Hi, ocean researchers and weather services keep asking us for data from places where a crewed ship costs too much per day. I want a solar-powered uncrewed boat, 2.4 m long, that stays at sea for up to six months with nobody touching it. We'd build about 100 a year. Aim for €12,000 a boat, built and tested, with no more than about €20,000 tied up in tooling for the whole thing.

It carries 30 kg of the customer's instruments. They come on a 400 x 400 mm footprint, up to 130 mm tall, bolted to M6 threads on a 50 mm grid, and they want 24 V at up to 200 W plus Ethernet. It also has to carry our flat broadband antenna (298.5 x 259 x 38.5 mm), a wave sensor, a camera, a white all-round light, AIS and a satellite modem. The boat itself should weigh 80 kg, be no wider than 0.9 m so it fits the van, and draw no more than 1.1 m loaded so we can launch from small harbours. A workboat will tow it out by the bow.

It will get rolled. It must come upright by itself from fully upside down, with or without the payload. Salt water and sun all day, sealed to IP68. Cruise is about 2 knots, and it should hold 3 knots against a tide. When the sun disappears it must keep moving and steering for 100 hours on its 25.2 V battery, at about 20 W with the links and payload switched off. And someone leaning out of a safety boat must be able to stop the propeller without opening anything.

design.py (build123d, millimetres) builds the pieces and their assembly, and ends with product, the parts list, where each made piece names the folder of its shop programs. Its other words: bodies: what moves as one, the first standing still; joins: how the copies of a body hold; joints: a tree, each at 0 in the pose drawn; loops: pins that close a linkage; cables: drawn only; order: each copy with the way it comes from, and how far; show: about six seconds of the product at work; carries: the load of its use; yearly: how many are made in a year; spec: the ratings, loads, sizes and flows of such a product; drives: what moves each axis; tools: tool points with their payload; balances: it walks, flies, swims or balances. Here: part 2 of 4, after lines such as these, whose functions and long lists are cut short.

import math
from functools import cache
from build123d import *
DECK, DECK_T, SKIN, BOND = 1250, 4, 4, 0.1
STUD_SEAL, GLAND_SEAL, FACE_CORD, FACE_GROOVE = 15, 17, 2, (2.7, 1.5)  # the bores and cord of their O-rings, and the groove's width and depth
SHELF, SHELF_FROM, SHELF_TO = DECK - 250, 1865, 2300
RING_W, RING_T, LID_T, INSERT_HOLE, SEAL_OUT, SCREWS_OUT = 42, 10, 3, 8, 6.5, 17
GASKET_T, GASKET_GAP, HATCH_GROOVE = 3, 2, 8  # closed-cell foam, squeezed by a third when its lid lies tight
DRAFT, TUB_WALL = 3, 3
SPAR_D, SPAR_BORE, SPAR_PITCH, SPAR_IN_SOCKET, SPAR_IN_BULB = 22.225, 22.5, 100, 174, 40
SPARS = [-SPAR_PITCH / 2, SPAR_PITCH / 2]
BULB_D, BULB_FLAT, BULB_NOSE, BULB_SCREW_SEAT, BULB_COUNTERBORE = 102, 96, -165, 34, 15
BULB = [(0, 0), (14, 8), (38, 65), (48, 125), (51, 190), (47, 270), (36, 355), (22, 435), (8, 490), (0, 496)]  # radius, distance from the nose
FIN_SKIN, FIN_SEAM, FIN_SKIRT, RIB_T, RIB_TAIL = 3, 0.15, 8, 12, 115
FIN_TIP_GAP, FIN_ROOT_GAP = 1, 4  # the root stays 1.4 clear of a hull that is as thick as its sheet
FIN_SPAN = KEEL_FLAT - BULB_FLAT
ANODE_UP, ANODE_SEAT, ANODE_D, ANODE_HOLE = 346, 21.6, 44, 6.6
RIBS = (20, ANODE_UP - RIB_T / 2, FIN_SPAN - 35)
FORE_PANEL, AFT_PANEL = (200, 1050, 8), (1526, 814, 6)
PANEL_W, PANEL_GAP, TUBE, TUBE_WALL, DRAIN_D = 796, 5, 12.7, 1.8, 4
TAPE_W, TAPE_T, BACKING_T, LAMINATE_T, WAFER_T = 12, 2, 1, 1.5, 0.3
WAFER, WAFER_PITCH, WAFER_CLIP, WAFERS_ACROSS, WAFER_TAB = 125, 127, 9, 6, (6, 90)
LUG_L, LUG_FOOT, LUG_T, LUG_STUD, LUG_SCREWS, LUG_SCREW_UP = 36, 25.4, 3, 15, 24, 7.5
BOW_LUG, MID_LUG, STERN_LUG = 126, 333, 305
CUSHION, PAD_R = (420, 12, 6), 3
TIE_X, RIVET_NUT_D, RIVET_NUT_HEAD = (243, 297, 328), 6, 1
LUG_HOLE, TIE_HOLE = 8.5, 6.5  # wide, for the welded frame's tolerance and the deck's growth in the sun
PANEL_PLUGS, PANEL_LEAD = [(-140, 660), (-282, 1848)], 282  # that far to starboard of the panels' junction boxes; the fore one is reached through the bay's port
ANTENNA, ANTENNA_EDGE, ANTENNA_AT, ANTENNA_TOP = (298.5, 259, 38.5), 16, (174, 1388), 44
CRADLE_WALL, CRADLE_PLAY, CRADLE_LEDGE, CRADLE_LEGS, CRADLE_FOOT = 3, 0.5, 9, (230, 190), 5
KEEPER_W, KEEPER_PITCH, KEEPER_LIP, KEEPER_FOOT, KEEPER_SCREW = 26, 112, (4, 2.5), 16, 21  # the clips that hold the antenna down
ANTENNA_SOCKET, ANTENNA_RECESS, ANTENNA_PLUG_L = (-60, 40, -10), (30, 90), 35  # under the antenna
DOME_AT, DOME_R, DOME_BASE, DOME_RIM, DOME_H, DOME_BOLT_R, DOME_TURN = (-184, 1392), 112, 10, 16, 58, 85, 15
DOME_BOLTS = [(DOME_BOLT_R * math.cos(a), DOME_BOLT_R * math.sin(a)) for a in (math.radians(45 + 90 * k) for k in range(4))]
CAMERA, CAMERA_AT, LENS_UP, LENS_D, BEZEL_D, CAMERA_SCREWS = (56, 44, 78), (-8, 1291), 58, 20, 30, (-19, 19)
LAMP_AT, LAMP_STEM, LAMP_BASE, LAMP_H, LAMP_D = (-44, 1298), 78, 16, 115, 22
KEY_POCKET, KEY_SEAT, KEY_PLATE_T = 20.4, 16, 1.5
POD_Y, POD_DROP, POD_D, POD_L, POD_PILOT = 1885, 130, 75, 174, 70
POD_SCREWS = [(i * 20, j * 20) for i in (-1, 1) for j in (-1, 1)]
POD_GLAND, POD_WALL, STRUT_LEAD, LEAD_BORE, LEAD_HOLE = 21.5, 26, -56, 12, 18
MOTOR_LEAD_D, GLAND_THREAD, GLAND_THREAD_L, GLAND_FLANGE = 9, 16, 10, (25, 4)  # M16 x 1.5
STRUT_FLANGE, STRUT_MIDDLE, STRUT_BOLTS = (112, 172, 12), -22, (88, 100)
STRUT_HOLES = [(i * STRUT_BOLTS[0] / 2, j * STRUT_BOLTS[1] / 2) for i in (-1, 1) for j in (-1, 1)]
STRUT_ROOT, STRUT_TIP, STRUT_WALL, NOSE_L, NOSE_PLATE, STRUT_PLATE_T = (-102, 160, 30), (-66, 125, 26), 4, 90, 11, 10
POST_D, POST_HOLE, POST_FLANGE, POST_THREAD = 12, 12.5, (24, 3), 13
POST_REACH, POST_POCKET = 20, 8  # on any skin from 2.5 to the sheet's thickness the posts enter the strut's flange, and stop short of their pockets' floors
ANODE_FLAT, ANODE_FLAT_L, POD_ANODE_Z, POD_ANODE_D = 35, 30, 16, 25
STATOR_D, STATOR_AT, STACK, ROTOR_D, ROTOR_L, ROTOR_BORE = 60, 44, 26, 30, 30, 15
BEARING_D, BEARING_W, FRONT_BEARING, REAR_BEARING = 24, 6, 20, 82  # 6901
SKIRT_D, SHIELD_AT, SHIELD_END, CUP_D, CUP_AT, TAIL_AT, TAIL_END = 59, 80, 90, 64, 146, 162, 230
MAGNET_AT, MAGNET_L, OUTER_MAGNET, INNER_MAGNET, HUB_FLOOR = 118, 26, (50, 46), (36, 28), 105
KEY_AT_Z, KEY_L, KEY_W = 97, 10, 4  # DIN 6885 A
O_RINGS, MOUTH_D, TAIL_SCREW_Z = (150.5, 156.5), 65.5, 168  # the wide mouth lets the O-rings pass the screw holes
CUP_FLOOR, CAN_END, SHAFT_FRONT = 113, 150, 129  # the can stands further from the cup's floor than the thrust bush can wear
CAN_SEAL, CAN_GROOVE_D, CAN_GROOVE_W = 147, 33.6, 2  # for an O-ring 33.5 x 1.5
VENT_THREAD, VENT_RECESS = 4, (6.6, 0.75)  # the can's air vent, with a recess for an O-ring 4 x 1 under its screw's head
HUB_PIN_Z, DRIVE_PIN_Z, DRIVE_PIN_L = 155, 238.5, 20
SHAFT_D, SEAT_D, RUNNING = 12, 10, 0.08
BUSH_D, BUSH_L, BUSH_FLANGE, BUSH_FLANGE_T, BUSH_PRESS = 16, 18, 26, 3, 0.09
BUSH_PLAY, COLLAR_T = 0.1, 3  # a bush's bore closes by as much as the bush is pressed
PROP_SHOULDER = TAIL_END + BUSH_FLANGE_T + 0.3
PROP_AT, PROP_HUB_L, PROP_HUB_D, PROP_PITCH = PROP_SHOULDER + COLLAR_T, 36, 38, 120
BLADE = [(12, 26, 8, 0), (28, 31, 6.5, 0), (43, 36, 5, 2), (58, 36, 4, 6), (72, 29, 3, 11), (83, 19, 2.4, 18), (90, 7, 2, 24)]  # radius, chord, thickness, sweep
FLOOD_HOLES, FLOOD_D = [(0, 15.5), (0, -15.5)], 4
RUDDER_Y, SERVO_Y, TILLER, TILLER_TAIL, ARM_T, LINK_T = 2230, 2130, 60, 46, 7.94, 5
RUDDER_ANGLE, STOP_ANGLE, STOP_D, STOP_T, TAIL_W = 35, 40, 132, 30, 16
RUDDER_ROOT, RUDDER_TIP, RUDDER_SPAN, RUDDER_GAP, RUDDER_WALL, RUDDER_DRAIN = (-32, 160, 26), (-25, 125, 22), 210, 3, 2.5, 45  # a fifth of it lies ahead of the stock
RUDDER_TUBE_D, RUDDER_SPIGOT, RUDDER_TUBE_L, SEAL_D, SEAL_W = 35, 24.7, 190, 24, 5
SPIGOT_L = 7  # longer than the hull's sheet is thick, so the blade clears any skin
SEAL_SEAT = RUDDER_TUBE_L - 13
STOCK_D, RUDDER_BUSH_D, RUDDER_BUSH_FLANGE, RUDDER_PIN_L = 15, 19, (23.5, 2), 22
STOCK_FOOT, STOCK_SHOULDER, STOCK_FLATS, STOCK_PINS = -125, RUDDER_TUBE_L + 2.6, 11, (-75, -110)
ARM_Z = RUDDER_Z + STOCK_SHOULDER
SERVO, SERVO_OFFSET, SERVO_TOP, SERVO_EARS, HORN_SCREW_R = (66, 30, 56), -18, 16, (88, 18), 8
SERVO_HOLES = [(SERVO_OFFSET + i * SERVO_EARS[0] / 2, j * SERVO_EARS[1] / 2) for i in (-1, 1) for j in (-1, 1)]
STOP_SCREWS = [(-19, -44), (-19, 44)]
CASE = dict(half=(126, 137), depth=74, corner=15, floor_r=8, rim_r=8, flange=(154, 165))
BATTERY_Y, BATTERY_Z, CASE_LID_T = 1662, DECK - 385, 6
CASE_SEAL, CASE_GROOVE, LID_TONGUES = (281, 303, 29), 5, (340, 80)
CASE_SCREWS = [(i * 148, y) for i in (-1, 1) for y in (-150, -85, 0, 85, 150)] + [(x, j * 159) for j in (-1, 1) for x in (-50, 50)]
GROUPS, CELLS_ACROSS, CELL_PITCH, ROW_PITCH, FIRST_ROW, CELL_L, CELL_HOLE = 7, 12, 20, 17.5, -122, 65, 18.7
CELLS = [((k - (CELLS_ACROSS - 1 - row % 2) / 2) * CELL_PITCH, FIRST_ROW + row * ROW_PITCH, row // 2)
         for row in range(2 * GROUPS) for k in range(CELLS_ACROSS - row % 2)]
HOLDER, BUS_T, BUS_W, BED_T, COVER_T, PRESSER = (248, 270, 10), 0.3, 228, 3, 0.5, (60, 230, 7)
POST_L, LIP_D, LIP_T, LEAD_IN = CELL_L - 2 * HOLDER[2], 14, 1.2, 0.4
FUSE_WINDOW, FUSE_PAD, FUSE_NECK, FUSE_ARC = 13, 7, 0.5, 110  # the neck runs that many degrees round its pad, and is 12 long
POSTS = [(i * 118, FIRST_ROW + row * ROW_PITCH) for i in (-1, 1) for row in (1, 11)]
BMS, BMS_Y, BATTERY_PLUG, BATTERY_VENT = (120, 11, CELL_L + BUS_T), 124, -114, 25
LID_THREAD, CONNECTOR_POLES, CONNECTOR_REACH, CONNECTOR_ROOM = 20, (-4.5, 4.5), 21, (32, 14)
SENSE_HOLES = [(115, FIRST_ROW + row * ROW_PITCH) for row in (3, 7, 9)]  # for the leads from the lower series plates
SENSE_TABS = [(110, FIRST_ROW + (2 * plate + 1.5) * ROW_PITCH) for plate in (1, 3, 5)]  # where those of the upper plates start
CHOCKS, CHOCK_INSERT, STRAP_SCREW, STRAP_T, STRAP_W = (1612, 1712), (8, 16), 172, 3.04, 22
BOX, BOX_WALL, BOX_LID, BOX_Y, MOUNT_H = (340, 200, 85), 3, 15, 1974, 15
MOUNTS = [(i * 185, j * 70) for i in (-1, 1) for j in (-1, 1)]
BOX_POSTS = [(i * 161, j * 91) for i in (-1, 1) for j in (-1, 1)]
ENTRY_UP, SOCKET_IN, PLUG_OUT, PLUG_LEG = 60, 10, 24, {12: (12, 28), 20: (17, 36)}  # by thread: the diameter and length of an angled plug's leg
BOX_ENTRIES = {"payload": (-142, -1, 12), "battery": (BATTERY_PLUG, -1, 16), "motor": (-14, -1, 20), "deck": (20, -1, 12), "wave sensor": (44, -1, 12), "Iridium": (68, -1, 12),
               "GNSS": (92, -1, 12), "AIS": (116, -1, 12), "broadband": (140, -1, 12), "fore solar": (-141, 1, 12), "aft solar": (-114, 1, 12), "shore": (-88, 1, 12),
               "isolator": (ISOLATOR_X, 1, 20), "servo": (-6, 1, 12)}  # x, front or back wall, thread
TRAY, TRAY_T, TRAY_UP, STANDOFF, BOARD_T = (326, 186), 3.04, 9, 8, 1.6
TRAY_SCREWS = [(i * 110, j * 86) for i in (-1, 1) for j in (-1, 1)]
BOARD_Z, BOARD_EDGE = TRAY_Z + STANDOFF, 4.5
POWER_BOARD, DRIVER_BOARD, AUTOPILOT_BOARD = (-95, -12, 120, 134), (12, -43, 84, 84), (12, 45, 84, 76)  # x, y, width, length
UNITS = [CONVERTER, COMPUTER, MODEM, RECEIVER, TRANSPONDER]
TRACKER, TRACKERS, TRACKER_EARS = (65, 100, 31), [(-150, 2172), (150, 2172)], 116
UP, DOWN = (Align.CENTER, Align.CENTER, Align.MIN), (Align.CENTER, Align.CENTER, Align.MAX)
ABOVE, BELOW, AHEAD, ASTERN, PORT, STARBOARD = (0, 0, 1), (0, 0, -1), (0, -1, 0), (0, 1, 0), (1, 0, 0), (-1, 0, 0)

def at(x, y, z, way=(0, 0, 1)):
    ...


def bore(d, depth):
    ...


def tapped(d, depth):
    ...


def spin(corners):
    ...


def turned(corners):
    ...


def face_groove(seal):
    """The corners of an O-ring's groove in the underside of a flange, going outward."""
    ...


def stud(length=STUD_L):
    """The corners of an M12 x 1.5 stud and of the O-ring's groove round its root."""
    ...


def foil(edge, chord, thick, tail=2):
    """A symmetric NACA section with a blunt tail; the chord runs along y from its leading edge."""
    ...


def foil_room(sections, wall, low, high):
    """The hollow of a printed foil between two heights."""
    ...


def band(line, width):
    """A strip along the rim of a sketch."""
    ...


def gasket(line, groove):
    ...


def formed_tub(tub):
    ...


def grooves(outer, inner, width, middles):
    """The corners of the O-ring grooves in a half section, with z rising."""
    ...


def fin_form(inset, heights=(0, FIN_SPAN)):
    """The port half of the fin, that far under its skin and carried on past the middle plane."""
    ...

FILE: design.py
@cache
def fin_skin():
    """The two skins are bonded round the ribs. The fin floods through its open ends."""
    with BuildPart() as skin:
        add(fin_form(0))
        add(fin_form(FIN_SKIN), mode=Mode.SUBTRACT)
        with Locations((FIN_SEAM / 2, 0, FIN_TIP_GAP)):
            Box(50, 400, FIN_SPAN - FIN_TIP_GAP - FIN_ROOT_GAP, align=(Align.MIN, Align.CENTER, Align.MIN), mode=Mode.INTERSECT)
    return skin.part


def make_port_fin_skin():
    with BuildPart() as skin:
        add(fin_skin())
        with Locations(at(ANODE_SEAT + 1, SPARS[0], ANODE_UP, PORT)):
            bore(ANODE_HOLE, FIN_SKIN + 2)
    return skin.part


def make_starboard_fin_skin():
    return mirror(fin_skin(), Plane.YZ)


def fin_rib(z):
    """A rib whose underside lies that far above the fin's tip."""
    plane = Plane.XY.offset(z)
    flank = plane.to_local_coords((fin_form(FIN_SKIN + BOND) & Face.make_rect(1000, 1000, plane)).face())
    with BuildPart() as rib:
        with BuildSketch():
            add(flank)
            with Locations((0, RIB_TAIL)):
                Rectangle(50, 400, align=(Align.MIN, Align.MAX), mode=Mode.INTERSECT)
            mirror(about=Plane.YZ)
            with Locations(*[(0, y) for y in SPARS]):
                Circle(SPAR_BORE / 2, mode=Mode.SUBTRACT)
            Circle(16 / 2, mode=Mode.SUBTRACT)
        extrude(amount=RIB_T, dir=(0, 0, 1))
    return rib.part


def make_lower_fin_rib():
    return fin_rib(RIBS[0])


def make_middle_fin_rib():
    with BuildPart() as rib:
        add(fin_rib(RIBS[1]))
        with Locations(at(ANODE_SEAT, SPARS[0], RIB_T / 2, PORT)):
            bore(ANODE_HOLE, ANODE_SEAT)
    return rib.part


def make_upper_fin_rib():
    return fin_rib(RIBS[2])


def bulb_form():
    with BuildPart() as bulb:
        with BuildSketch():
            with BuildLine():
                points = [(r, BULB_NOSE + y) for r, y in BULB]
                nose, tail = (TangentArc(points[end], points[next_in], tangent=(1, 0)) for end, next_in in ((0, 1), (-1, -2)))
                Spline(*points[1:-1], tangents=[nose % 1, -(tail % 1)])
                Line(points[-1], points[0])
            make_face()
        revolve(axis=Axis.Y)
    return bulb.part


def make_ballast_bulb():
    """Epoxy-coated steel, 18 kg."""
    top = BULB_FLAT - BULB_D / 2
    with BuildPart() as bulb:
        add(bulb_form())
        split(bisect_by=Plane.XY.offset(top), keep=Keep.BOTTOM)
        with Locations(*[(0, y, top) for y in SPARS]):
            bore(SPAR_BORE, SPAR_IN_BULB)
            bore(9, BULB_D)
        with Locations(*[(0, y, BULB_SCREW_SEAT - BULB_D / 2) for y in SPARS]):
            bore(BULB_COUNTERBORE, BULB_D)
    return bulb.part


# Solar panels

def frame_tube(length, mitred, lug=None):
    """A length of square tube along x, its outer side toward -y, with two drain holes underneath."""
    cut = TUBE * mitred
    with BuildPart() as tube:
        with BuildSketch(Plane.XY.offset(-TUBE / 2)):
            Polygon((-length / 2, -TUBE / 2), (length / 2, -TUBE / 2), (length / 2 - cut, TUBE / 2), (cut - length / 2, TUBE / 2), align=None)
        extrude(amount=TUBE)
        Box(length, TUBE - 2 * TUBE_WALL, TUBE - 2 * TUBE_WALL, mode=Mode.SUBTRACT)
        with Locations(*[(x, 0, 0) for x in drains(length)]):
            bore(DRAIN_D, TUBE)
        if lug:
            with Locations(*[at(x, TUBE / 2, LUG_SCREW_UP - TUBE / 2, ASTERN) for x in lug_screws(lug)]):
                bore(4.5, TUBE)
    return tube.part


def drains(length):
    return 35 - length / 2, length / 2 - 35


def lug_screws(lug):
    return [i * lug + j * LUG_SCREWS / 2 for i in (-1, 1) for j in (-1, 1)]


@cache
def make_fore_panel_rail():
    return frame_tube(FORE_PANEL[1], True)


@cache
def make_aft_panel_rail():
    return frame_tube(AFT_PANEL[1], True)


def make_bow_end_bar():
    return frame_tube(PANEL_W, True, BOW_LUG)


@cache
def make_mid_end_bar():
    return frame_tube(PANEL_W, True, MID_LUG)


def make_stern_end_bar():
    return frame_tube(PANEL_W, True, STERN_LUG)


@cache
def make_cross_bearer():
    """Where it is tied down, one pair of its holes takes the rivet nuts, as the deck's width allows; the others drain it."""
    with BuildPart() as bearer:
        add(frame_tube(PANEL_W - 2 * TUBE, False))
        with Locations(*[(i * x, 0, 0) for x in TIE_X for i in (-1, 1)]):
            bore(RIVET_NUT_D, TUBE)
    return bearer.part


@cache
def make_bearer_cushion():
    """Stuck under a bearer, it passes the weight of a boarding sea to the deck or to a lid's rib."""
    return pad(*CUSHION)


def junction_at(panel):
    x, y = PANEL_PLUGS[panel is AFT_PANEL]
    return x + PANEL_LEAD, y - panel[0] - panel[1] / 2


def backing_board(panel):
    with BuildPart() as board:
        with BuildSketch():
            RectangleRounded(PANEL_W, panel[1], 2)
            with Locations(junction_at(panel)):
                RectangleRounded(62, 42, 5, mode=Mode.SUBTRACT)
        extrude(amount=BACKING_T)
    return board.part


def make_fore_backing_board():
    return backing_board(FORE_PANEL)


def make_aft_backing_board():
    return backing_board(AFT_PANEL)


def tape(length):
    """Foam tape on a tube of the frame; it takes up the backing board's growth in the sun."""
    return Pos(0, 0, TUBE / 2) * Box(length, TAPE_W, TAPE_T, align=UP)


def laminate(panel):
    with BuildPart() as sheet:
        with BuildSketch():
            RectangleRounded(PANEL_W - 1, panel[1] - 1, 2)
        extrude(amount=LAMINATE_T)
        with Locations(junction_at(panel)):
            Box(58, 38, 14, align=DOWN)  # junction box
    return sheet.part


def wafers(panel):
    """The back-contact cells of one laminate, with the tabs that link them in one string, to and fro."""
    rows = panel[2]
    with BuildSketch() as wafer:
        Rectangle(WAFER, WAFER)
        chamfer(wafer.vertices(), WAFER_CLIP)
    with BuildPart() as cells:
        with BuildSketch():
            with GridLocations(WAFER_PITCH, WAFER_PITCH, WAFERS_ACROSS, rows):
                add(wafer.sketch)
            with GridLocations(WAFER_PITCH, WAFER_PITCH, WAFERS_ACROSS - 1, rows):
                Rectangle(*WAFER_TAB)
            with Locations(*[((-1) ** k * WAFER_PITCH * (WAFERS_ACROSS - 1) / 2, (k - rows / 2) * WAFER_PITCH) for k in range(1, rows)]):
                Rectangle(WAFER_TAB[0], WAFER_TAB[0])
        extrude(amount=WAFER_T)
    return cells.part


@cache
def make_panel_lug():
    """A length of angle: the upright leg lies on the panel's end bar, the foot points to +y."""
    with BuildPart() as lug:
        with BuildSketch(Plane.YZ):
            Polygon((0, 0), (LUG_FOOT, 0), (LUG_FOOT, LUG_T), (LUG_T, LUG_T), (LUG_T, TUBE), (0, TUBE), align=None)
        extrude(amount=LUG_L / 2, both=True)
        with Locations((0, LUG_STUD, LUG_T)):
            bore(LUG_HOLE, LUG_T)
        with Locations(*[at(i * LUG_SCREWS / 2, LUG_T, LUG_SCREW_UP, ASTERN) for i in (-1, 1)]):
            bore(4.5, LUG_T)
    return lug.part


# Midships equipment

CRADLE = [side + 2 * (CRADLE_PLAY + CRADLE_WALL) for side in ANTENNA[:2]]
CRADLE_SEAT = ANTENNA_TOP - ANTENNA_EDGE
KEEPERS = [Rot(0, 0, turn) * Pos(CRADLE[0] / 2, j * KEEPER_PITCH / 2) for turn in (0, 180) for j in (-1, 1)]


def make_antenna_cradle():
    """A rim on four legs, with two blocks under each side for the keepers' screws."""
    with BuildPart() as cradle:
        with BuildSketch(Plane.XY.offset(CRADLE_SEAT - 4)):
            RectangleRounded(*CRADLE, 9)
        extrude(amount=ANTENNA_EDGE)
        with Locations(*[place * Pos(0, 0, KEEPER_FOOT) for place in KEEPERS]):
            Box(CRADLE_LEDGE + CRADLE_PLAY + CRADLE_WALL, KEEPER_W, CRADLE_SEAT - KEEPER_FOOT, align=(Align.MAX, Align.CENTER, Align.MIN))
        with Locations(*[place * at(0, 0, KEEPER_SCREW, PORT) for place in KEEPERS]):
            bore(5, INSERT_HOLE)
        with BuildSketch(Plane.XY.offset(CRADLE_SEAT)):
            RectangleRounded(ANTENNA[0] + 2 * CRADLE_PLAY, ANTENNA[1] + 2 * CRADLE_PLAY, 6)
        extrude(amount=ANTENNA_EDGE, mode=Mode.SUBTRACT)
        with BuildSketch():
            RectangleRounded(ANTENNA[0] - 2 * CRADLE_LEDGE, ANTENNA[1] - 2 * CRADLE_LEDGE, 6)
        extrude(amount=CRADLE_SEAT, mode=Mode.SUBTRACT)
        for j in (-1, 1):
            inner, outer = j * (CRADLE_LEGS[1] / 2 - 10), j * ANTENNA[1] / 2
            leg = [(inner, 0), (outer - j * 14, 0), (outer, CRADLE_SEAT - 3), (outer - j * 8, CRADLE_SEAT - 3), (outer - j * 20, CRADLE_FOOT), (inner, CRADLE_FOOT)]
            with BuildSketch(Plane.YZ.offset(-CRADLE_LEGS[0] / 2), Plane.YZ.offset(CRADLE_LEGS[0] / 2)):
                Polygon(*leg, align=None)
            extrude(amount=11, both=True)
        with Locations((0, 0, CRADLE_FOOT)), GridLocations(*CRADLE_LEGS, 2, 2):
            bore(5.5, CRADLE_FOOT)
    return cradle.part


@cache
def make_antenna_keeper():
    """Lies on the cradle's side and hooks over the antenna's edge. Its wide hole lets it be set down tight."""
    reach, top = CRADLE_WALL + CRADLE_PLAY + KEEPER_LIP[0], ANTENNA_TOP + KEEPER_LIP[1]
    with BuildPart() as keeper:
        with BuildSketch(Plane.XZ) as side:
            Polygon((0, KEEPER_FOOT), (CRADLE_WALL, KEEPER_FOOT), (CRADLE_WALL, top), (-reach, top), (-reach, ANTENNA_TOP), (0, ANTENNA_TOP), align=None)
            fillet(side.vertices().group_by(Axis.Y)[-1], 2)
        extrude(amount=KEEPER_W / 2, both=True)
        with Locations(at(CRADLE_WALL, 0, KEEPER_SCREW, PORT)):
            bore(5, CRADLE_WALL)
    return keeper.part


def make_broadband_antenna():
    with BuildPart() as dish:
        with BuildSketch():
            RectangleRounded(*ANTENNA[:2], 6)
        extrude(amount=ANTENNA_EDGE)
        fillet(dish.edges().group_by(Axis.Z)[-1], 1.5)
        with BuildSketch():
            RectangleRounded(ANTENNA[0] - 30, ANTENNA[1] - 30, 12)
        with BuildSketch(Plane.XY.offset(ANTENNA_EDGE - ANTENNA[2])):
            RectangleRounded(150, 70, 12)
        loft()
        with Locations((*ANTENNA_SOCKET[:2], 0)):
            Box(*ANTENNA_RECESS, ANTENNA[2], align=(Align.CENTER, Align.MIN, Align.MAX), mode=Mode.SUBTRACT)
        with Locations(at(*ANTENNA_SOCKET, ASTERN)):
            bore(9, 10)
    return dish.part


def make_antenna_plug():
    return turned([(0, -10), (9, -10, 0.5), (9, 0), (14, 0), (14, 24), (9, ANTENNA_PLUG_L), (0, ANTENNA_PLUG_L)])


def make_camera_housing():
    with BuildPart() as housing:
        with BuildSketch():
            RectangleRounded(*CAMERA[:2], 3)
        extrude(amount=CAMERA[2])
        fillet(housing.edges().group_by(Axis.Z)[-1], 2)
        with Locations((0, 1, 0)):
            Box(26, CAMERA[1] - 10, CAMERA[2] - 5, align=UP, mode=Mode.SUBTRACT)
        with Locations(at(0, -CAMERA[1] / 2, LENS_UP, AHEAD)):
            bore(LENS_D + 0.3, 10)
        with Locations(*[at(x, 0, 0, BELOW) for x in CAMERA_SCREWS]):
            bore(5, 10)
    return housing.part


def make_camera():
    return turned([(0, -24), (LENS_D, -24, 1), (LENS_D, 0), (BEZEL_D, 0), (BEZEL_D, 3, 1), (16, 3), (16, 0), (0, 0)])


def make_camera_lens():
    return turned([(0, 0), (16, 0), (16, 2, -1), (0, 2)])


def make_lamp_stem():
    return turned([(0, -16), (8, -16, 0.5), (8, 0), (15, 0), (15, 4, 1), (10, 4), (10, LAMP_STEM), (0, LAMP_STEM)])


def make_lamp_base():
    return turned([(0, LAMP_STEM), (13, LAMP_STEM), (LAMP_D, LAMP_STEM + 9), (LAMP_D, LAMP_STEM + LAMP_BASE), (0, LAMP_STEM + LAMP_BASE)])


def make_lamp_lens():
    return turned([(0, LAMP_STEM + LAMP_BASE), (LAMP_D, LAMP_STEM + LAMP_BASE), (LAMP_D - 1, LAMP_H, -9), (0, LAMP_H)])


def make_gnss_antenna():
    return turned([*stud(), (26, 0), (26, 8, 1), (20, 8), (18, 28, -4), (0, 28)])


def make_key_switch():
    return turned([*stud(), (38, 0), (36, 30, -3), (KEY_POCKET, 30), (KEY_POCKET, KEY_SEAT - KEY_PLATE_T), (0, KEY_SEAT - KEY_PLATE_T)])


def make_key_keeper():
    return turned([(0, KEY_SEAT - KEY_PLATE_T), (KEY_POCKET, KEY_SEAT - KEY_PLATE_T), (KEY_POCKET, KEY_SEAT), (0, KEY_SEAT)])


def make_magnetic_key():
    with BuildPart() as key:
        spin([(0, KEY_SEAT), (20, KEY_SEAT, 0.5), (20, 33, -2), (0, 33)])
        with Locations(at(0, 0, 34, ASTERN)):
            Torus(6, 1.5)
    return key.part


def make_satellite_antenna():
    with BuildPart() as antenna:
        with BuildSketch():
            RectangleRounded(46, 48, 8)
        extrude(amount=40, taper=2)
        fillet(antenna.edges().group_by(Axis.Z)[-1], 3)
        Cylinder(15, 3, align=UP, mode=Mode.SUBTRACT)
        spin([*stud(), (30, 0), (30, 3), (0, 3)])
    return antenna.part


def octagon(radius):
    with BuildSketch() as shape:
        RegularPolygon(radius, 8, rotation=22.5)
        fillet(shape.vertices(), 20)
    return shape.sketch


def make_wave_sensor_base():
    with BuildPart() as base:
        extrude(Rot(0, 0, DOME_TURN) * octagon(DOME_R), DOME_BASE)
        with Locations(*[at(x, y, 0, BELOW) for x, y in DOME_BOLTS]):
            bore(5, DOME_BASE - 1)
    return base.part


def make_wave_sensor_dome():
    with BuildPart() as dome:
        extrude(Pos(0, 0, DOME_BASE) * octagon(DOME_R - 1), DOME_RIM - DOME_BASE)
        spin([(0, DOME_RIM), (196, DOME_RIM), (160, DOME_H - 9, -14), (130, DOME_H - 6), (126, DOME_H - 3, -3), (60, DOME_H, -200), (0, DOME_H)])
        with BuildSketch(*[Plane.XZ.rotated((0, 0, 22.5 + 45 * k)) for k in range(8)]):
            Polygon((80, DOME_RIM), (106, DOME_RIM), (100, DOME_RIM + 14), (78, DOME_H - 9), (72, DOME_H - 9), align=None)
        extrude(amount=2.5, both=True)
        add(turned([(0, DOME_BASE), (190, DOME_BASE), (189, DOME_RIM), (155, DOME_H - 12, -11), (120, DOME_H - 7), (0, DOME_H - 3)]), mode=Mode.SUBTRACT)
    return dome.part


def make_wave_sensor_chassis():
    with BuildPart() as chassis:
        spin([(0, DOME_BASE), (180, DOME_BASE), (150, 41, -6), (0, 41)])
        with Locations((0, 0, 24)), PolarLocations(86, 8):
            Box(24, 34, 16, mode=Mode.SUBTRACT)
        with Locations((0, 0, 41)), GridLocations(50, 0, 2, 1):
            Box(35, 35, 6, align=UP)  # patch antennas
    return chassis.part


@cache
def make_wave_sensor_latch():
    flat = DOME_R * math.cos(math.radians(22.5))
    with BuildPart() as latch:
        with BuildSketch(Plane.XZ):
            Polygon((flat, 2), (flat + 5, 2), (flat + 5, DOME_RIM + 4), (flat - 7, DOME_RIM + 20), (flat - 11, DOME_RIM + 16), (flat - 4, DOME_RIM), (flat, DOME_RIM), align=None)
        extrude(amount=17, both=True)
        with Locations((flat, 0, DOME_RIM + 8)):
            Box(30, 22, 11, mode=Mode.SUBTRACT)
    return latch.part


@cache
def make_eye_bolt():
    """DIN 580 M8 with a long shank; the eye stands fore and aft."""
    with BuildPart() as bolt:
        spin([(0, -16), (8, -16, 0.6), (8, 0), (20, 0), (20, 3), (12, 8), (0, 8)])
        with Locations(at(0, 0, 21, (1, 0, 0))):
            Torus(14, 4)
    return bolt.part


# Thruster

MAGNET_END = MAGNET_AT + MAGNET_L
WAVE_SEAT, WAVE_D, SHAFT_ROOM = FRONT_BEARING - 0.7, 23.5, 20.5
MOTOR_HOUSING = [(0, 0), (POD_PILOT - 0.2, 0, 0.5), (POD_PILOT - 0.2, 3), (POD_D, 3, 0.4), (POD_D, POD_L, 0.4), (MOUTH_D, POD_L, 0.5), (MOUTH_D, TAIL_AT), (CUP_D, TAIL_AT - 2), (CUP_D, SHIELD_AT),
                 (STATOR_D, SHIELD_AT, 0.3), (STATOR_D, STATOR_AT), (STATOR_D - 2, STATOR_AT), (STATOR_D - 2, POD_WALL), (BEARING_D, POD_WALL), (BEARING_D, WAVE_SEAT + 0.5),
                 (WAVE_D, WAVE_SEAT + 0.5), (WAVE_D, WAVE_SEAT), (SHAFT_ROOM, WAVE_SEAT), (SHAFT_ROOM, WAVE_SEAT - 2), (0, WAVE_SEAT - 2)]
POD_SCREW_DEPTH, ANODE_SCREW_DEPTH, GLAND_DEPTH, TAIL_SINK = 16, 13, GLAND_THREAD_L + 3, 9.6
TAIL_SCREWS = [Vector(1, 0, 0).rotate(Axis.Z, 45 + 90 * k) for k in range(4)]
POD_ANODE = at(0, -ANODE_FLAT, POD_ANODE_Z, AHEAD)


def make_motor_housing():
    """The flat underneath is left bare of anodising, for the pod's own anode."""
    with BuildPart() as housing:
        spin(MOTOR_HOUSING)
        with Locations(*[at(x, y, 0, BELOW) for x, y in POD_SCREWS]):
            tapped(5, POD_SCREW_DEPTH)
        with Locations(at(0, POD_GLAND, 0, BELOW)):
            bore(GLAND_THREAD, GLAND_DEPTH)
            bore(GLAND_THREAD - 1.5, POD_WALL + 1)
        with Locations((0, -ANODE_FLAT, 0)):
            Box(POD_D, 5, ANODE_FLAT_L, align=(Align.CENTER, Align.MAX, Align.MIN), mode=Mode.SUBTRACT)
        with Locations(POD_ANODE):
            tapped(5, ANODE_SCREW_DEPTH)
        with Locations(*[at(*(way * POD_D / 2 + (0, 0, TAIL_SCREW_Z)), way) for way in TAIL_SCREWS]):
            CounterSinkHole(4.5 / 2, TAIL_SINK / 2, 8, 90)
    return housing.part


def make_pod_anode():
    return turned([(5.5, 0), (POD_ANODE_D, 0), (POD_ANODE_D - 3, 10, -3), (10, 10), (10, 4), (5.5, 4)])


END_SHIELD = [(BEARING_D, SHIELD_AT, 0.5), (CUP_D - 0.06, SHIELD_AT, 0.6), (CUP_D - 0.06, CUP_AT, 0.3), (SKIRT_D, CUP_AT, 0.3), (SKIRT_D, SHIELD_END),
              (21, SHIELD_END), (21, REAR_BEARING + BEARING_W), (BEARING_D, REAR_BEARING + BEARING_W)]
ROTOR_AT = STATOR_AT - (ROTOR_L - STACK) / 2
MOTOR_SHAFT_END = HUB_FLOOR - 0.5
BEARING_SEAT = SHAFT_D + 0.01  # m5
MOTOR_SHAFT = [(0, FRONT_BEARING), (BEARING_SEAT, FRONT_BEARING, 0.5), (BEARING_SEAT, POD_WALL), (ROTOR_BORE, POD_WALL), (ROTOR_BORE, ROTOR_AT - 4), (18, ROTOR_AT - 4), (18, ROTOR_AT),
               (ROTOR_BORE - 0.04, ROTOR_AT), (ROTOR_BORE - 0.04, REAR_BEARING, 0.3), (BEARING_SEAT, REAR_BEARING), (BEARING_SEAT, MOTOR_SHAFT_END, 0.5), (0, MOTOR_SHAFT_END)]
HUB_BORE, MAGNET_LEDGE = BEARING_SEAT + 0.02, OUTER_MAGNET[0] - 2
DRIVE_HUB = [(HUB_BORE, REAR_BEARING + BEARING_W, 0.3), (15.5, REAR_BEARING + BEARING_W), (15.5, SHIELD_END + 1), (26, SHIELD_END + 1, 0.5), (26, HUB_FLOOR - 4), (57, HUB_FLOOR - 4, 1),
             (57, MAGNET_END, 0.3), (OUTER_MAGNET[0] + 0.1, MAGNET_END, 0.3), (OUTER_MAGNET[0] + 0.1, MAGNET_AT), (MAGNET_LEDGE, MAGNET_AT), (MAGNET_LEDGE, HUB_FLOOR), (HUB_BORE, HUB_FLOOR)]
GROOVE_D, GROOVE_W = 60.9, 2.65  # for O-rings 61 x 2
BARRIER_CUP = [(0, CUP_FLOOR - 3), (43.4, CUP_FLOOR - 3, 1), (43.4, CUP_AT), (CUP_D - 0.1, CUP_AT, 0.5), *grooves(CUP_D - 0.1, GROOVE_D, GROOVE_W, O_RINGS),
               (CUP_D - 0.1, TAIL_AT), (39.4, TAIL_AT, 0.5), (39.4, CUP_FLOOR), (0, CUP_FLOOR)]
HUB_END, HUB_BOTTOM, CAN_D = TAIL_AT - BUSH_FLANGE_T - 0.2, SHAFT_FRONT - 3, 38
DRIVEN_HUB = [(0, MAGNET_AT), (INNER_MAGNET[1] - 0.1, MAGNET_AT, 0.5), (INNER_MAGNET[1] - 0.1, MAGNET_END), (INNER_MAGNET[0], MAGNET_END, 0.3),
              *grooves(INNER_MAGNET[0], CAN_GROOVE_D, CAN_GROOVE_W, [CAN_SEAL]), (INNER_MAGNET[0], CAN_END), (CAN_D, CAN_END), (CAN_D, CAN_END + 1.5, 0.5),
              (20, CAN_END + 1.5), (20, HUB_END, 0.5), (SEAT_D, HUB_END, 0.3), (SEAT_D, HUB_BOTTOM), (0, HUB_BOTTOM)]
MAGNET_CAN = [(0, MAGNET_AT - 1.5), (CAN_D, MAGNET_AT - 1.5, 0.5), (CAN_D, CAN_END), (INNER_MAGNET[0] + 0.1, CAN_END, 0.4), (INNER_MAGNET[0] + 0.1, MAGNET_AT), (0, MAGNET_AT)]
PROP_END = PROP_AT + PROP_HUB_L
PROPELLER_SHAFT = [(0, SHAFT_FRONT), (SEAT_D - 0.03, SHAFT_FRONT, 0.5), (SEAT_D - 0.03, HUB_END), (SHAFT_D - RUNNING, HUB_END, 0.3), (SHAFT_D - RUNNING, PROP_SHOULDER, 0.3),
                   (SEAT_D - 0.03, PROP_SHOULDER), (SEAT_D - 0.03, PROP_END - 3, 0.5), (8, PROP_END - 3), (8, PROP_END + 13, 0.8), (0, PROP_END + 13)]
THRUST_COLLAR = [(SEAT_D, 0), (BUSH_FLANGE, 0), (BUSH_FLANGE, COLLAR_T, 0.3), (SEAT_D, COLLAR_T)]
TAIL_CONE = [(BUSH_D, TAIL_AT, 0.4), (MOUTH_D - 0.1, TAIL_AT, 0.5), (MOUTH_D - 0.1, POD_L), (POD_D, POD_L), (POD_D, POD_L + 14, -60), (PROP_HUB_D, TAIL_END), (BUSH_D, TAIL_END, 0.4)]
KEY_DEPTH, HUB_KEYWAY, HUB_SCREW_DEPTH, TAIL_SCREW_DEPTH = 2.5, 7.8, 11, 12.5


def flanged_bush(shaft, seat, flange, thick):
    return [(shaft + BUSH_PLAY, -thick, 0.3), (flange, -thick), (flange, 0), (seat + BUSH_PRESS, 0), (seat + BUSH_PRESS, BUSH_L, 0.5), (shaft + BUSH_PLAY, BUSH_L, 0.3)]


BUSH = flanged_bush(SHAFT_D, BUSH_D, BUSH_FLANGE, BUSH_FLANGE_T)


def make_end_shield():
    """Carries the rear bearing. The barrier cup bears on its skirt and holds it in."""
    return turned(END_SHIELD)


def make_motor_shaft():
    with BuildPart() as shaft:
        spin(MOTOR_SHAFT)
        with BuildSketch(Plane.YZ.offset(SHAFT_D / 2 - KEY_DEPTH)):
            with Locations((0, KEY_AT_Z)):
                SlotOverall(KEY_L, KEY_W, rotation=90)
        extrude(amount=KEY_W, mode=Mode.SUBTRACT)
        with Locations((0, 0, MOTOR_SHAFT_END)):
            tapped(4, HUB_SCREW_DEPTH)
    return shaft.part


def make_drive_hub():
    """Its wall is the outer magnet ring's back iron, and keeps the turning field out of the aluminium round it."""
    with BuildPart() as hub:
        spin(DRIVE_HUB)
        with Locations((0, 0, HUB_FLOOR)):
            Box(HUB_KEYWAY, KEY_W, 30, align=(Align.MIN, Align.CENTER, Align.MAX), mode=Mode.SUBTRACT)
    return hub.part


def make_barrier_cup():
    """Keeps the sea from the motor. It does not conduct, so the magnets raise no eddy currents in it."""
    return turned(BARRIER_CUP)


def cross_holes(d, *heights):
    with Locations(*[at(30, 0, z, (1, 0, 0)) for z in heights]):
        bore(d, 60)


def make_driven_hub():
    """The can closes over an O-ring on its spigot, so the magnet stays dry. Its air leaves by the vent in the bore's floor, which a screw shuts when the glue has cured."""
    with BuildPart() as hub:
        spin(DRIVEN_HUB)
        with Locations((0, 0, HUB_BOTTOM)):
            CounterBoreHole(VENT_THREAD / 2, VENT_RECESS[0] / 2, VENT_RECESS[1], HUB_BOTTOM - MAGNET_AT)
        cross_holes(3, HUB_PIN_Z)
    return hub.part


def make_magnet_can():
    return turned(MAGNET_CAN)


def make_propeller_shaft():
    with BuildPart() as shaft:
        spin(PROPELLER_SHAFT)
        cross_holes(3, HUB_PIN_Z, DRIVE_PIN_Z)
    return shaft.part


def make_tail_cone():
    with BuildPart() as cone:
        spin(TAIL_CONE)
        with Locations(*[at(*(way * MOUTH_D / 2 + (0, 0, TAIL_SCREW_Z)), way) for way in TAIL_SCREWS]):
            tapped(4, TAIL_SCREW_DEPTH)
        with Locations(*[(x, y, TAIL_END) for x, y in FLOOD_HOLES]):
            bore(FLOOD_D, TAIL_END - TAIL_AT)  # sea water for the bushes
    return cone.part


@cache
def make_bush():
    """Pressed in, and shut in behind its flange by what runs on it."""
    return turned(BUSH)


def make_thrust_collar():
    """Its finished face runs on the aft bush's flange."""
    return turned(THRUST_COLLAR)


def make_propeller():
    """Right-handed, with two swept blades that shed weed. A slot in the hub takes the drive pin."""
    with BuildPart(mode=Mode.PRIVATE) as blade:
        for radius, chord, thick, sweep in BLADE:
            angle = math.atan(PROP_PITCH / (2 * math.pi * max(radius, PROP_HUB_D / 2)))
            with BuildSketch(Plane.YZ.offset(radius)):
                with Locations((sweep * math.cos(angle), PROP_HUB_L / 2 - 3 + sweep * math.sin(angle))):
                    Ellipse(chord / 2, thick / 2, rotation=math.degrees(angle))
        loft()
    with BuildPart() as propeller:
        spin([(0, 0), (PROP_HUB_D, 0, 0.5), (PROP_HUB_D, PROP_HUB_L - 7, -8), (24, PROP_HUB_L), (0, PROP_HUB_L)])
        with PolarLocations(0, 2):
            add(blade.part)
        with Locations((0, 0, PROP_HUB_L)):
            bore(SEAT_D + 0.2, PROP_HUB_L)
        Box(DRIVE_PIN_L + 1, 3.2, DRIVE_PIN_Z - PROP_AT + 2, align=UP, mode=Mode.SUBTRACT)
    return propeller.part


def strut_flange(hole, lead):
    with BuildSketch() as outline:
        RectangleRounded(*STRUT_FLANGE[:2], 24)
        with Locations(*STRUT_HOLES):
            Circle(hole / 2, mode=Mode.SUBTRACT)
        with Locations((0, STRUT_LEAD - STRUT_MIDDLE)):
            Circle(lead / 2, mode=Mode.SUBTRACT)
    return outline.sketch

def make_pod_strut():
    """Flange, swept strut and the pod's nose in one, about the middle of the motor housing's front face. It floods, and the motor's lead runs up through it."""
    sections = ((10, STRUT_TIP), (POD_DROP - STRUT_FLANGE[2] + 1, STRUT_ROOT))
    with BuildPart() as nose_room:
        with BuildSketch():
            Ellipse(POD_D / 2 - STRUT_WALL, NOSE_L - STRUT_WALL)
            with Locations((0, -NOSE_PLATE)):
                Rectangle(POD_D, NOSE_L, align=(Align.MIN, Align.MAX), mode=Mode.INTERSECT)
        revolve(axis=Axis.Y)
    strut_room = foil_room(sections, STRUT_WALL, POD_D / 2 + STRUT_WALL + 1, POD_DROP - STRUT_FLANGE[2])
    with BuildPart() as strut:
        with BuildSketch():
            with BuildLine():
                flank = EllipticalCenterArc((0, 0), POD_D / 2, NOSE_L, start_angle=-90, arc_size=90)
                Polyline(flank @ 1, (POD_D / 2, 2.8), (0, 2.8), flank @ 0)
            make_face()
        revolve(axis=Axis.Y)
        for z, shape in sections:
            with BuildSketch(Plane.XY.offset(z)):
                add(foil(*shape))
        loft(ruled=True)
        extrude(Pos(0, STRUT_MIDDLE, POD_DROP) * strut_flange(6.6, LEAD_BORE), -STRUT_FLANGE[2])
        with Locations(*[(x, STRUT_MIDDLE + y, POD_DROP) for x, y in STRUT_HOLES]):
            CounterSinkHole(POST_HOLE / 2, POST_HOLE / 2 + 0.5, POST_POCKET, 90)
        add(nose_room.part, mode=Mode.SUBTRACT)
        add(strut_room, mode=Mode.SUBTRACT)
        with Locations(at(0, 3, 0, AHEAD)):
            bore(POD_D + 1, 100)
        with Locations(at(0, 0, 0, AHEAD)):
            bore(POD_PILOT, 10)
        with BuildSketch(Plane.XZ):
            with Locations((0, POD_GLAND - 14)):
                SlotOverall(51, 23, rotation=90)
        extrude(amount=30, mode=Mode.SUBTRACT)
        with BuildSketch(Plane.YZ):
            with Locations((STRUT_LEAD + 18, POD_GLAND + 18)):
                RectangleRounded(48, 48, 18)
        extrude(amount=5.5, both=True, mode=Mode.SUBTRACT)
        with Locations(at(0, 0, POD_GLAND, ASTERN)):
            bore(GLAND_FLANGE[0] + 1, GLAND_FLANGE[1] + 1)
        with Locations((0, STRUT_LEAD, POD_DROP)):
            bore(LEAD_BORE, POD_DROP - POD_GLAND - 20)
        with Locations(*[at(x, 0, z, ASTERN) for x, z in POD_SCREWS]):
            bore(5.5, NOSE_PLATE)
            with Locations((0, 0, -NOSE_PLATE)):
                bore(10, NOSE_L)
    return strut.part


def make_thruster_plate():
    """Bonded inside the hull with its blind posts, so no bolt passes from the sea into the hull. It is tapped for the gland of the motor's lead."""
    with BuildPart() as plate:
        extrude(strut_flange(POST_D + 2 * BOND, GLAND_THREAD), STRUT_PLATE_T)
    return plate.part


THRUSTER_POST = [(0, -POST_REACH), (POST_D, -POST_REACH, 0.6), (POST_D, 0), (POST_FLANGE[0], 0), POST_FLANGE, (0, POST_FLANGE[1])]


@cache
def make_thruster_post():
    """Bonded into the plate. It passes with play through the hull into the strut's flange, and locates both. Its bolt clamps the flange on the skin."""
    with BuildPart() as post:
        spin(THRUSTER_POST)
        with Locations(at(0, 0, -POST_REACH, BELOW)):
            tapped(6, POST_THREAD)
    return post.part


@cache
def make_lead_gland():
    """An O-ring seals its flange, and the cap squeezes a rubber sleeve onto the motor's lead."""
    d, high = GLAND_FLANGE
    with BuildPart() as body:
        spin([(0, -GLAND_THREAD_L), (GLAND_THREAD, -GLAND_THREAD_L, 0.5), (GLAND_THREAD, 0), *face_groove(GLAND_SEAL), (d, 0), (d, high, 0.5), (18, high), (18, 25, 2), (0, 25)])
        with Locations((0, 0, high), (0, 0, 15)):
            add(hexagon(19, 7))
        Hole(MOTOR_LEAD_D / 2)
    return body.part


def ring(outer, inner, width):
    return turned([(inner, 0), (outer, 0), (outer, width), (inner, width)])


def make_motor_stator():
    """Laminated stack with twelve coils and a ring of Hall sensors."""
    with BuildPart() as stator:
        add(ring(STATOR_D - 0.05, ROTOR_D + 1.2, STACK))
        with Locations((0, 0, STACK / 2)), PolarLocations(22, 12):
            Box(10, 8, STACK + 12)
        with Locations((0, 0, -7.5)):
            add(ring(54, 34, 1.5))
    return stator.part


def make_shaft_key():
    with BuildPart() as key:
        with BuildSketch(Plane.YZ):
            SlotOverall(KEY_L, KEY_W, rotation=90)
        extrude(amount=KEY_W)
    return key.part


# Steering

TUBE_BORE = STOCK_D + 3
RUDDER_TUBE = [(RUDDER_BUSH_D, 0, 0.4), (RUDDER_SPIGOT, 0, 0.5), (RUDDER_SPIGOT, SPIGOT_L), (RUDDER_TUBE_D, SPIGOT_L), (RUDDER_TUBE_D, RUDDER_TUBE_L, 1), (SEAL_D, RUDDER_TUBE_L, 0.4), (SEAL_D, SEAL_SEAT),
               (RUDDER_BUSH_D, SEAL_SEAT, 0.4), (RUDDER_BUSH_D, SEAL_SEAT - BUSH_L - 2), (TUBE_BORE, SEAL_SEAT - BUSH_L - 2), (TUBE_BORE, BUSH_L + 2), (RUDDER_BUSH_D, BUSH_L + 2)]
RUDDER_BUSH = flanged_bush(STOCK_D, RUDDER_BUSH_D, *RUDDER_BUSH_FLANGE)
STOCK_NECK = STOCK_SHOULDER + ARM_T - 0.5
STOCK_END, TILLER_WASHER = STOCK_NECK + 16, (21, 8.4, 4)
RUDDER_STOCK = [(0, STOCK_FOOT), (STOCK_D - RUNNING, STOCK_FOOT, 0.8), (STOCK_D - RUNNING, STOCK_NECK, 0.8), (8, STOCK_NECK), (8, STOCK_END, 0.8), (0, STOCK_END)]


def make_rudder_tube():
    return turned(RUDDER_TUBE)


@cache
def make_rudder_bush():
    """Pressed in, and shut in behind its flange by the blade or by the seals."""
    return turned(RUDDER_BUSH)


def make_rudder_stock():
    with BuildPart() as stock:
        spin(RUDDER_STOCK)
        with Locations((0, 0, STOCK_SHOULDER)), GridLocations(0, STOCK_FLATS + 4, 1, 2):
            Box(20, 4, 20, align=UP, mode=Mode.SUBTRACT)
        cross_holes(4, *STOCK_PINS)
    return stock.part


def make_rudder_blade():
    """Hollow, with a solid web round the stock. It floods through a hole in each end."""
    root, tip = -RUDDER_GAP, -RUDDER_GAP - RUDDER_SPAN
    sections = ((tip, RUDDER_TIP), (root, RUDDER_ROOT))
    with BuildPart() as room:
        add(foil_room(sections, RUDDER_WALL, tip + RUDDER_WALL, root - RUDDER_WALL))
        Box(40, STOCK_D + 10, 6 - STOCK_FOOT, align=DOWN, mode=Mode.SUBTRACT)
    with BuildPart() as blade:
        for z, shape in sections:
            with BuildSketch(Plane.XY.offset(z)):
                add(foil(*shape))
        loft(ruled=True)
        add(room.part, mode=Mode.SUBTRACT)
        with Locations((0, RUDDER_DRAIN)):
            bore(8, 1 - tip)
        bore(STOCK_D + 0.15, 1 - STOCK_FOOT)
        cross_holes(4.4, *STOCK_PINS)
    return blade.part


def lever(hub_d):
    """A hub and an eye for the link's M5 shoulder screw."""
    with BuildSketch() as outline:
        Circle(hub_d / 2)
        SlotCenterPoint((TILLER / 2, 0), (TILLER, 0), TAIL_W)
        fillet([v for v in outline.vertices() if abs(abs(v.Y) - TAIL_W / 2) < 0.01 and v.X < TILLER / 2], 12)
        with Locations((TILLER, 0)):
            Circle(2.5, mode=Mode.SUBTRACT)
    return outline.sketch


def make_tiller():
    with BuildPart() as tiller:
        with BuildSketch():
            add(lever(32))
            SlotCenterPoint((-TILLER_TAIL / 2, 0), (-TILLER_TAIL, 0), TAIL_W)
            with BuildSketch(mode=Mode.SUBTRACT):
                Circle(STOCK_D / 2 + 0.05)
                Rectangle(20, STOCK_FLATS + 0.1, mode=Mode.INTERSECT)
        extrude(amount=ARM_T)
    return tiller.part


def make_stop_block():
    """The tiller's tail swings between its horns, which stop a wave from turning the rudder further."""
    with BuildSketch() as swing:
        with BuildLine():
            arc = CenterArc((0, 0), TILLER_TAIL + 2, 180 - STOP_ANGLE, 2 * STOP_ANGLE)
            Polyline(arc @ 1, (0, 0), arc @ 0)
        make_face()
        offset(amount=TAIL_W / 2)
    with BuildPart() as block:
        with BuildSketch():
            Circle(STOP_D / 2)
            with Locations((-6, 0)):
                Rectangle(STOP_D, STOP_D, align=(Align.MAX, Align.CENTER), mode=Mode.INTERSECT)
            Circle(RUDDER_TUBE_D / 2 + 5, mode=Mode.SUBTRACT)
            add(swing.sketch, mode=Mode.SUBTRACT)
            with Locations(*STOP_SCREWS):
                Circle(2.75, mode=Mode.SUBTRACT)
        extrude(amount=STOP_T)
    return block.part


HORN_SCREWS = [(i * HORN_SCREW_R, j * HORN_SCREW_R) for i, j in ((1, 0), (0, 1), (-1, 0), (0, -1))]


def make_servo_arm():
    with BuildPart() as arm:
        with BuildSketch():
            add(lever(28))
            Circle(3.1, mode=Mode.SUBTRACT)
            with Locations(*HORN_SCREWS):
                Circle(1.7, mode=Mode.SUBTRACT)
        extrude(amount=ARM_T)
    return arm.part


LINK_L, LINK_EYE = RUDDER_Y - SERVO_Y, 6


def make_drag_link():
    with BuildPart() as link:
        with BuildSketch():
            SlotCenterToCenter(LINK_L, 16, rotation=90)
            with GridLocations(0, LINK_L, 1, 2):
                Circle(LINK_EYE / 2, mode=Mode.SUBTRACT)
        extrude(amount=LINK_T)
    return link.part


def make_servo_case():
    with BuildPart() as case:
        with BuildSketch(Plane.XY.offset(SERVO_TOP)):
            with Locations((SERVO_OFFSET, 0)):
                RectangleRounded(*SERVO[:2], 4)
        extrude(amount=-SERVO[2])
        with BuildSketch():
            with Locations((SERVO_OFFSET, 0)):
                RectangleRounded(SERVO_EARS[0] + 12, SERVO[1], 4)
            with Locations(*SERVO_HOLES):
                Circle(2.75, mode=Mode.SUBTRACT)
        extrude(amount=3)
        with Locations((0, 0, SERVO_TOP)):
            bore(10.1, 12)
    return case.part


HORN_T = ARM_Z - SHELF - SERVO_TOP - 0.5


def make_servo_output():
    with BuildPart() as output:
        spin([(0, -HORN_T - 12), (10, -HORN_T - 12), (10, -HORN_T), (24, -HORN_T), (24, 0), (6, 0), (6, 3, 0.4), (0, 3)])
        with Locations(*HORN_SCREWS):
            bore(3, HORN_T)
    return output.part


# Battery

def make_battery_case():
    with BuildPart() as case:
        add(formed_tub(CASE))
        with Locations(*[(x, y, 1) for x, y in CASE_SCREWS]):
            bore(4.5, TUB_WALL + 2)
    return case.part


def case_seal():
    with BuildSketch() as line:
        RectangleRounded(*CASE_SEAL)
    return line.sketch


def make_battery_gasket():
    return gasket(case_seal(), CASE_GROOVE)


LID_FITTINGS = [(-BATTERY_PLUG, BMS_Y), (-BATTERY_VENT, BMS_Y)]


def make_battery_lid():
    """Drawn with its underside up. Its tongues lie between the chocks and keep the battery from sliding fore and aft."""
    with BuildPart() as lid:
        with BuildSketch() as outline:
            Rectangle(*[2 * half for half in CASE["flange"]])
            Rectangle(*LID_TONGUES)
            fillet(outline.vertices(), 3.5)
            with Locations(*CASE_SCREWS):
                Circle(2.25, mode=Mode.SUBTRACT)
            with Locations(*LID_FITTINGS):
                Circle(LID_THREAD / 2, mode=Mode.SUBTRACT)
        extrude(amount=-CASE_LID_T)
        extrude(band(case_seal(), CASE_GROOVE), -GASKET_GAP, mode=Mode.SUBTRACT)
    return lid.part


def make_battery_connector():
    """The socket in the lid, with its two solder cups and its plug."""
    with BuildPart() as connector:
        spin([(0, -11), (LID_THREAD, -11, 0.5), (LID_THREAD, 0), (27, 0), (27, 4), (25, 4), (25, 30, -2), (16, 42), (0, 42)])
        with Locations(*[(x, 0) for x in CONNECTOR_POLES]):
            Cylinder(2, CONNECTOR_REACH, align=DOWN)
    return connector.part


def make_battery_vent():
    return turned([(0, -CASE_LID_T), (LID_THREAD, -CASE_LID_T, 0.5), (LID_THREAD, 0), (28, 0), (28, 10, -2), (0, 10)])


def cell_holder(upper):
    """Drawn with its inner face up. A lip covers the can's rim at each positive end, stops the cell, and keeps the plate off the rim."""
    hand = -1 if upper else 1
    capped, plain = ([cell[:2] for cell in CELLS if (cell[2] % 2 == upper) == positive] for positive in (True, False))
    with BuildPart() as holder:
        with BuildSketch():
            RectangleRounded(*HOLDER[:2], 13)
            with Locations(*capped):
                Circle(LIP_D / 2, mode=Mode.SUBTRACT)
            with Locations(*POSTS):
                Circle(1.7, mode=Mode.SUBTRACT)
            with Locations(*[(hand * x, y) for x, y in SENSE_HOLES]):
                Circle(4, mode=Mode.SUBTRACT)
            with Locations((0, BMS_Y)):
                RectangleRounded(BMS[0] + 0.5, BMS[1] + 0.5, 3.5, mode=Mode.SUBTRACT)
            if upper:
                with Locations((hand * (BATTERY_PLUG + CONNECTOR_ROOM[0] / 2), BMS_Y - CONNECTOR_ROOM[1] / 2)):
                    RectangleRounded(60, 60, 4, align=Align.MIN, mode=Mode.SUBTRACT)  # room for the connector's cups and leads
        extrude(amount=HOLDER[2])
        for places, depth in ((capped, HOLDER[2] - LIP_T), (plain, HOLDER[2])):
            with Locations(*[(x, y, HOLDER[2]) for x, y in places]):
                CounterSinkHole(CELL_HOLE / 2, CELL_HOLE / 2 + LEAD_IN, depth, 90)
    return holder.part


def make_cell_holder():
    return cell_holder(upper=False)


def make_upper_cell_holder():
    return cell_holder(upper=True)


def fused_plate(length):
    """Nickel-plated steel, from the first row of a group aft. Each positive cap is welded to a pad on a neck of 10 milliohms, which warms 3 K at a cell's 1.3 A.
    If that cell shorts, the neck melts: from about 12 A, and within a second at 20 A."""
    radius = (FUSE_WINDOW + FUSE_PAD) / 4
    with BuildSketch() as neck:
        SlotArc(CenterArc((0, 0), radius, 90 - FUSE_ARC, FUSE_ARC), FUSE_NECK)
        for angle, way in ((90 - FUSE_ARC, Align.MAX), (90, Align.MIN)):
            with Locations(Rot(0, 0, angle) * Pos(radius, 0)):
                Rectangle(radius / 2, FUSE_NECK, align=(way, Align.CENTER))
    with BuildSketch() as window:
        Circle(FUSE_WINDOW / 2)
        Circle(FUSE_PAD / 2, mode=Mode.SUBTRACT)
        add(neck.sketch, mode=Mode.SUBTRACT)
    with BuildPart() as plate:
        with BuildSketch():
            with Locations((0, length / 2)):
                RectangleRounded(BUS_W, length + 10, 3)
            for to_port, shape in ((False, window.sketch), (True, window.sketch.mirror(Plane.YZ))):  # each neck turns toward the middle
                with Locations(*[(x, y - FIRST_ROW) for x, y, group in CELLS if group == 0 and (x > 0) == to_port]):
                    add(shape, mode=Mode.SUBTRACT)
        extrude(amount=BUS_T)
    return plate.part


@cache
def make_series_plate():
    """Links the positive ends of one group with the negative ends of the next."""
    return fused_plate(3 * ROW_PITCH)


def make_positive_plate():
    """Reaches under the management unit."""
    return fused_plate(34)


def make_terminal_plate():
    """The pack's negative end."""
    with BuildPart() as plate:
        with BuildSketch():
            RectangleRounded(BUS_W, ROW_PITCH + 10, 3)
            with Locations((0, ROW_PITCH / 2 + 8)):
                RectangleRounded(30, 16, 3)
        extrude(amount=BUS_T)
    return plate.part


def make_cell_cover():
    """Self-adhesive flame-retardant film between the upper plates and the leads that cross them."""
    with BuildPart() as cover:
        with BuildSketch():
            with Locations((0, FIRST_ROW - 4)):
                RectangleRounded(BUS_W + 2, 239, 3, align=(Align.CENTER, Align.MIN))
            with Locations(*[(x + 3, y + 3) for x, y in SENSE_TABS]):
                RectangleRounded(14, 14, 2, mode=Mode.SUBTRACT)
        extrude(amount=COVER_T)
    return cover.part


def pad(width, length, thick):
    with BuildPart() as sheet:
        with BuildSketch():
            RectangleRounded(width, length, PAD_R)
        extrude(amount=thick)
    return sheet.part


def make_cell_bed():
    return pad(BUS_W, 254, BED_T)


@cache
def make_cell_presser():
    return pad(*PRESSER)


@cache
def make_strap_pad():
    return pad(260, STRAP_W, GASKET_T)


@cache
def make_battery_strap():
    with BuildPart() as strap:
        with BuildSketch():
            SlotCenterToCenter(2 * STRAP_SCREW, STRAP_W)
            with GridLocations(2 * STRAP_SCREW, 0, 2, 1):
                Circle(3, mode=Mode.SUBTRACT)
        extrude(amount=STRAP_T)
    return strap.part


@cache
def make_cell():
    return turned([(0, 0), (18.4, 0, 0.4), (18.4, 63.8, 0.4), (6.6, 63.8), (6.6, CELL_L), (0, CELL_L)])


@cache
def make_holder_post():
    with BuildPart() as post:
        with BuildSketch():
            RegularPolygon(2.75, 6, major_radius=False)
        extrude(amount=POST_L)
        with Locations((0, 0, POST_L), at(0, 0, 0, BELOW)):
            bore(3, 10)
    return post.part


def unit(width, length, height, corner=3):
    """The outside of a boxed or potted bought unit."""
    with BuildPart() as body:
        with BuildSketch():
            RectangleRounded(width, length, corner)
        extrude(amount=height)
        chamfer(body.edges().group_by(Axis.Z)[-1], 1)
    return body.part


# Electronics

def board_holes(board):
    return [(i * (board[2] / 2 - BOARD_EDGE), j * (board[3] / 2 - BOARD_EDGE)) for i in ((-1, 0, 1) if board[2] > 100 else (-1, 1)) for j in (-1, 1)]


def unit_ears(size):
    """The two screw holes of a unit, beyond the ends of its longer side."""
    return [(i * (size[2] / 2 + 5), 0) if size[2] > size[3] else (0, i * (size[3] / 2 + 5)) for i in (-1, 1)]


STANDOFFS = [(b[0] + x, b[1] + y) for b in (POWER_BOARD, DRIVER_BOARD, AUTOPILOT_BOARD) for x, y in board_holes(b)]
UNIT_SCREWS = [(u[0] + x, u[1] + y) for u in UNITS for x, y in unit_ears(u)]


def circuit_board(board):
    with BuildPart() as laminate:
        with BuildSketch():
            Rectangle(*board[2:])
            with Locations(*board_holes(board)):
                Circle(1.6, mode=Mode.SUBTRACT)
        extrude(amount=BOARD_T)
    return laminate.part


def make_power_board():
    return circuit_board(POWER_BOARD)


def make_motor_driver_board():
    return circuit_board(DRIVER_BOARD)


def make_autopilot_board():
    return circuit_board(AUTOPILOT_BOARD)


def eared_unit(size, ears, hole, thick):
    with BuildPart() as body:
        add(unit(*size))
        with BuildSketch():
            SlotCenterPoint((0, 0), ears[0], 2.6 * hole)
            with Locations(*ears):
                Circle(hole / 2, mode=Mode.SUBTRACT)
        extrude(amount=thick)
    return body.part


def tray_unit(size):
    return eared_unit(size[2:], unit_ears(size), 3.4, 2)


@cache
def make_solar_tracker():
    return eared_unit(TRACKER, [(0, j * TRACKER_EARS / 2) for j in (-1, 1)], 5.5, 3)


def make_electronics_tray():
    with BuildPart() as tray:
        with BuildSketch() as outline:
            Rectangle(*TRAY)
            chamfer(outline.vertices(), 18)
            for d, places in ((4.5, TRAY_SCREWS), (4.2, STANDOFFS), (3, UNIT_SCREWS)):
                with Locations(*places):
                    Circle(d / 2, mode=Mode.SUBTRACT)
        extrude(amount=TRAY_T)
    return tray.part


def box_walls():
    with BuildSketch() as walls:
        RectangleRounded(*BOX[:2], 8)
        RectangleRounded(BOX[0] - 2 * BOX_WALL, BOX[1] - 2 * BOX_WALL, 5, mode=Mode.SUBTRACT)
        with Locations(*BOX_POSTS):
            Circle(7)
    return walls.sketch


def make_electronics_box():
    with BuildPart() as box:
        with BuildSketch():
            RectangleRounded(2 * MOUNTS[-1][0] + 20, BOX[1], 8)
            with Locations(*MOUNTS):
                Circle(2.75, mode=Mode.SUBTRACT)
        extrude(amount=BOX_WALL)
        extrude(box_walls(), BOX[2])
        with Locations(*[(x, y, TRAY_UP) for x, y in TRAY_SCREWS]):
            Cylinder(5, TRAY_UP, align=DOWN)
            bore(4, 7.5)
        with Locations(*[(x, y, BOX[2]) for x, y in BOX_POSTS]):
            bore(4, 14)
        for x, side, d in BOX_ENTRIES.values():
            with Locations(at(x, side * BOX[1] / 2, ENTRY_UP, (0, side, 0))):
                Cylinder(d / 2 + 3, 7, align=DOWN)
                bore(d, 8)
    return box.part


def make_electronics_lid():
    with BuildPart() as lid:
        extrude(box_walls(), BOX_LID)
        with BuildSketch(Plane.XY.offset(BOX_LID)):
            RectangleRounded(*BOX[:2], 8)
        extrude(amount=-BOX_WALL)
        with Locations(*[(x, y, BOX_LID) for x, y in BOX_POSTS]):
            bore(4.5, BOX_LID)
    return lid.part


@cache
def box_socket(d):
    return turned([(0, -SOCKET_IN), (d, -SOCKET_IN, 0.5), (d, 0), (d + 5, 0), (d + 5, 3), (d, 3), (d, 13, 0.5), (0, 13)])


@cache
def box_plug(d):
    """An angled plug with its coupling nut. The key and the contacts inside are left out"""
    top = PLUG_OUT + d / 2 + 2
    with BuildPart() as plug:
        spin([(d, 4), (d + 4, 4), (d + 4, top, -2), (0, top), (0, 13), (d, 13)])
        with Locations(at(0, 0, PLUG_OUT, ASTERN)):
            Cylinder(PLUG_LEG[d][0] / 2, PLUG_LEG[d][1], align=UP)
    return plug.part
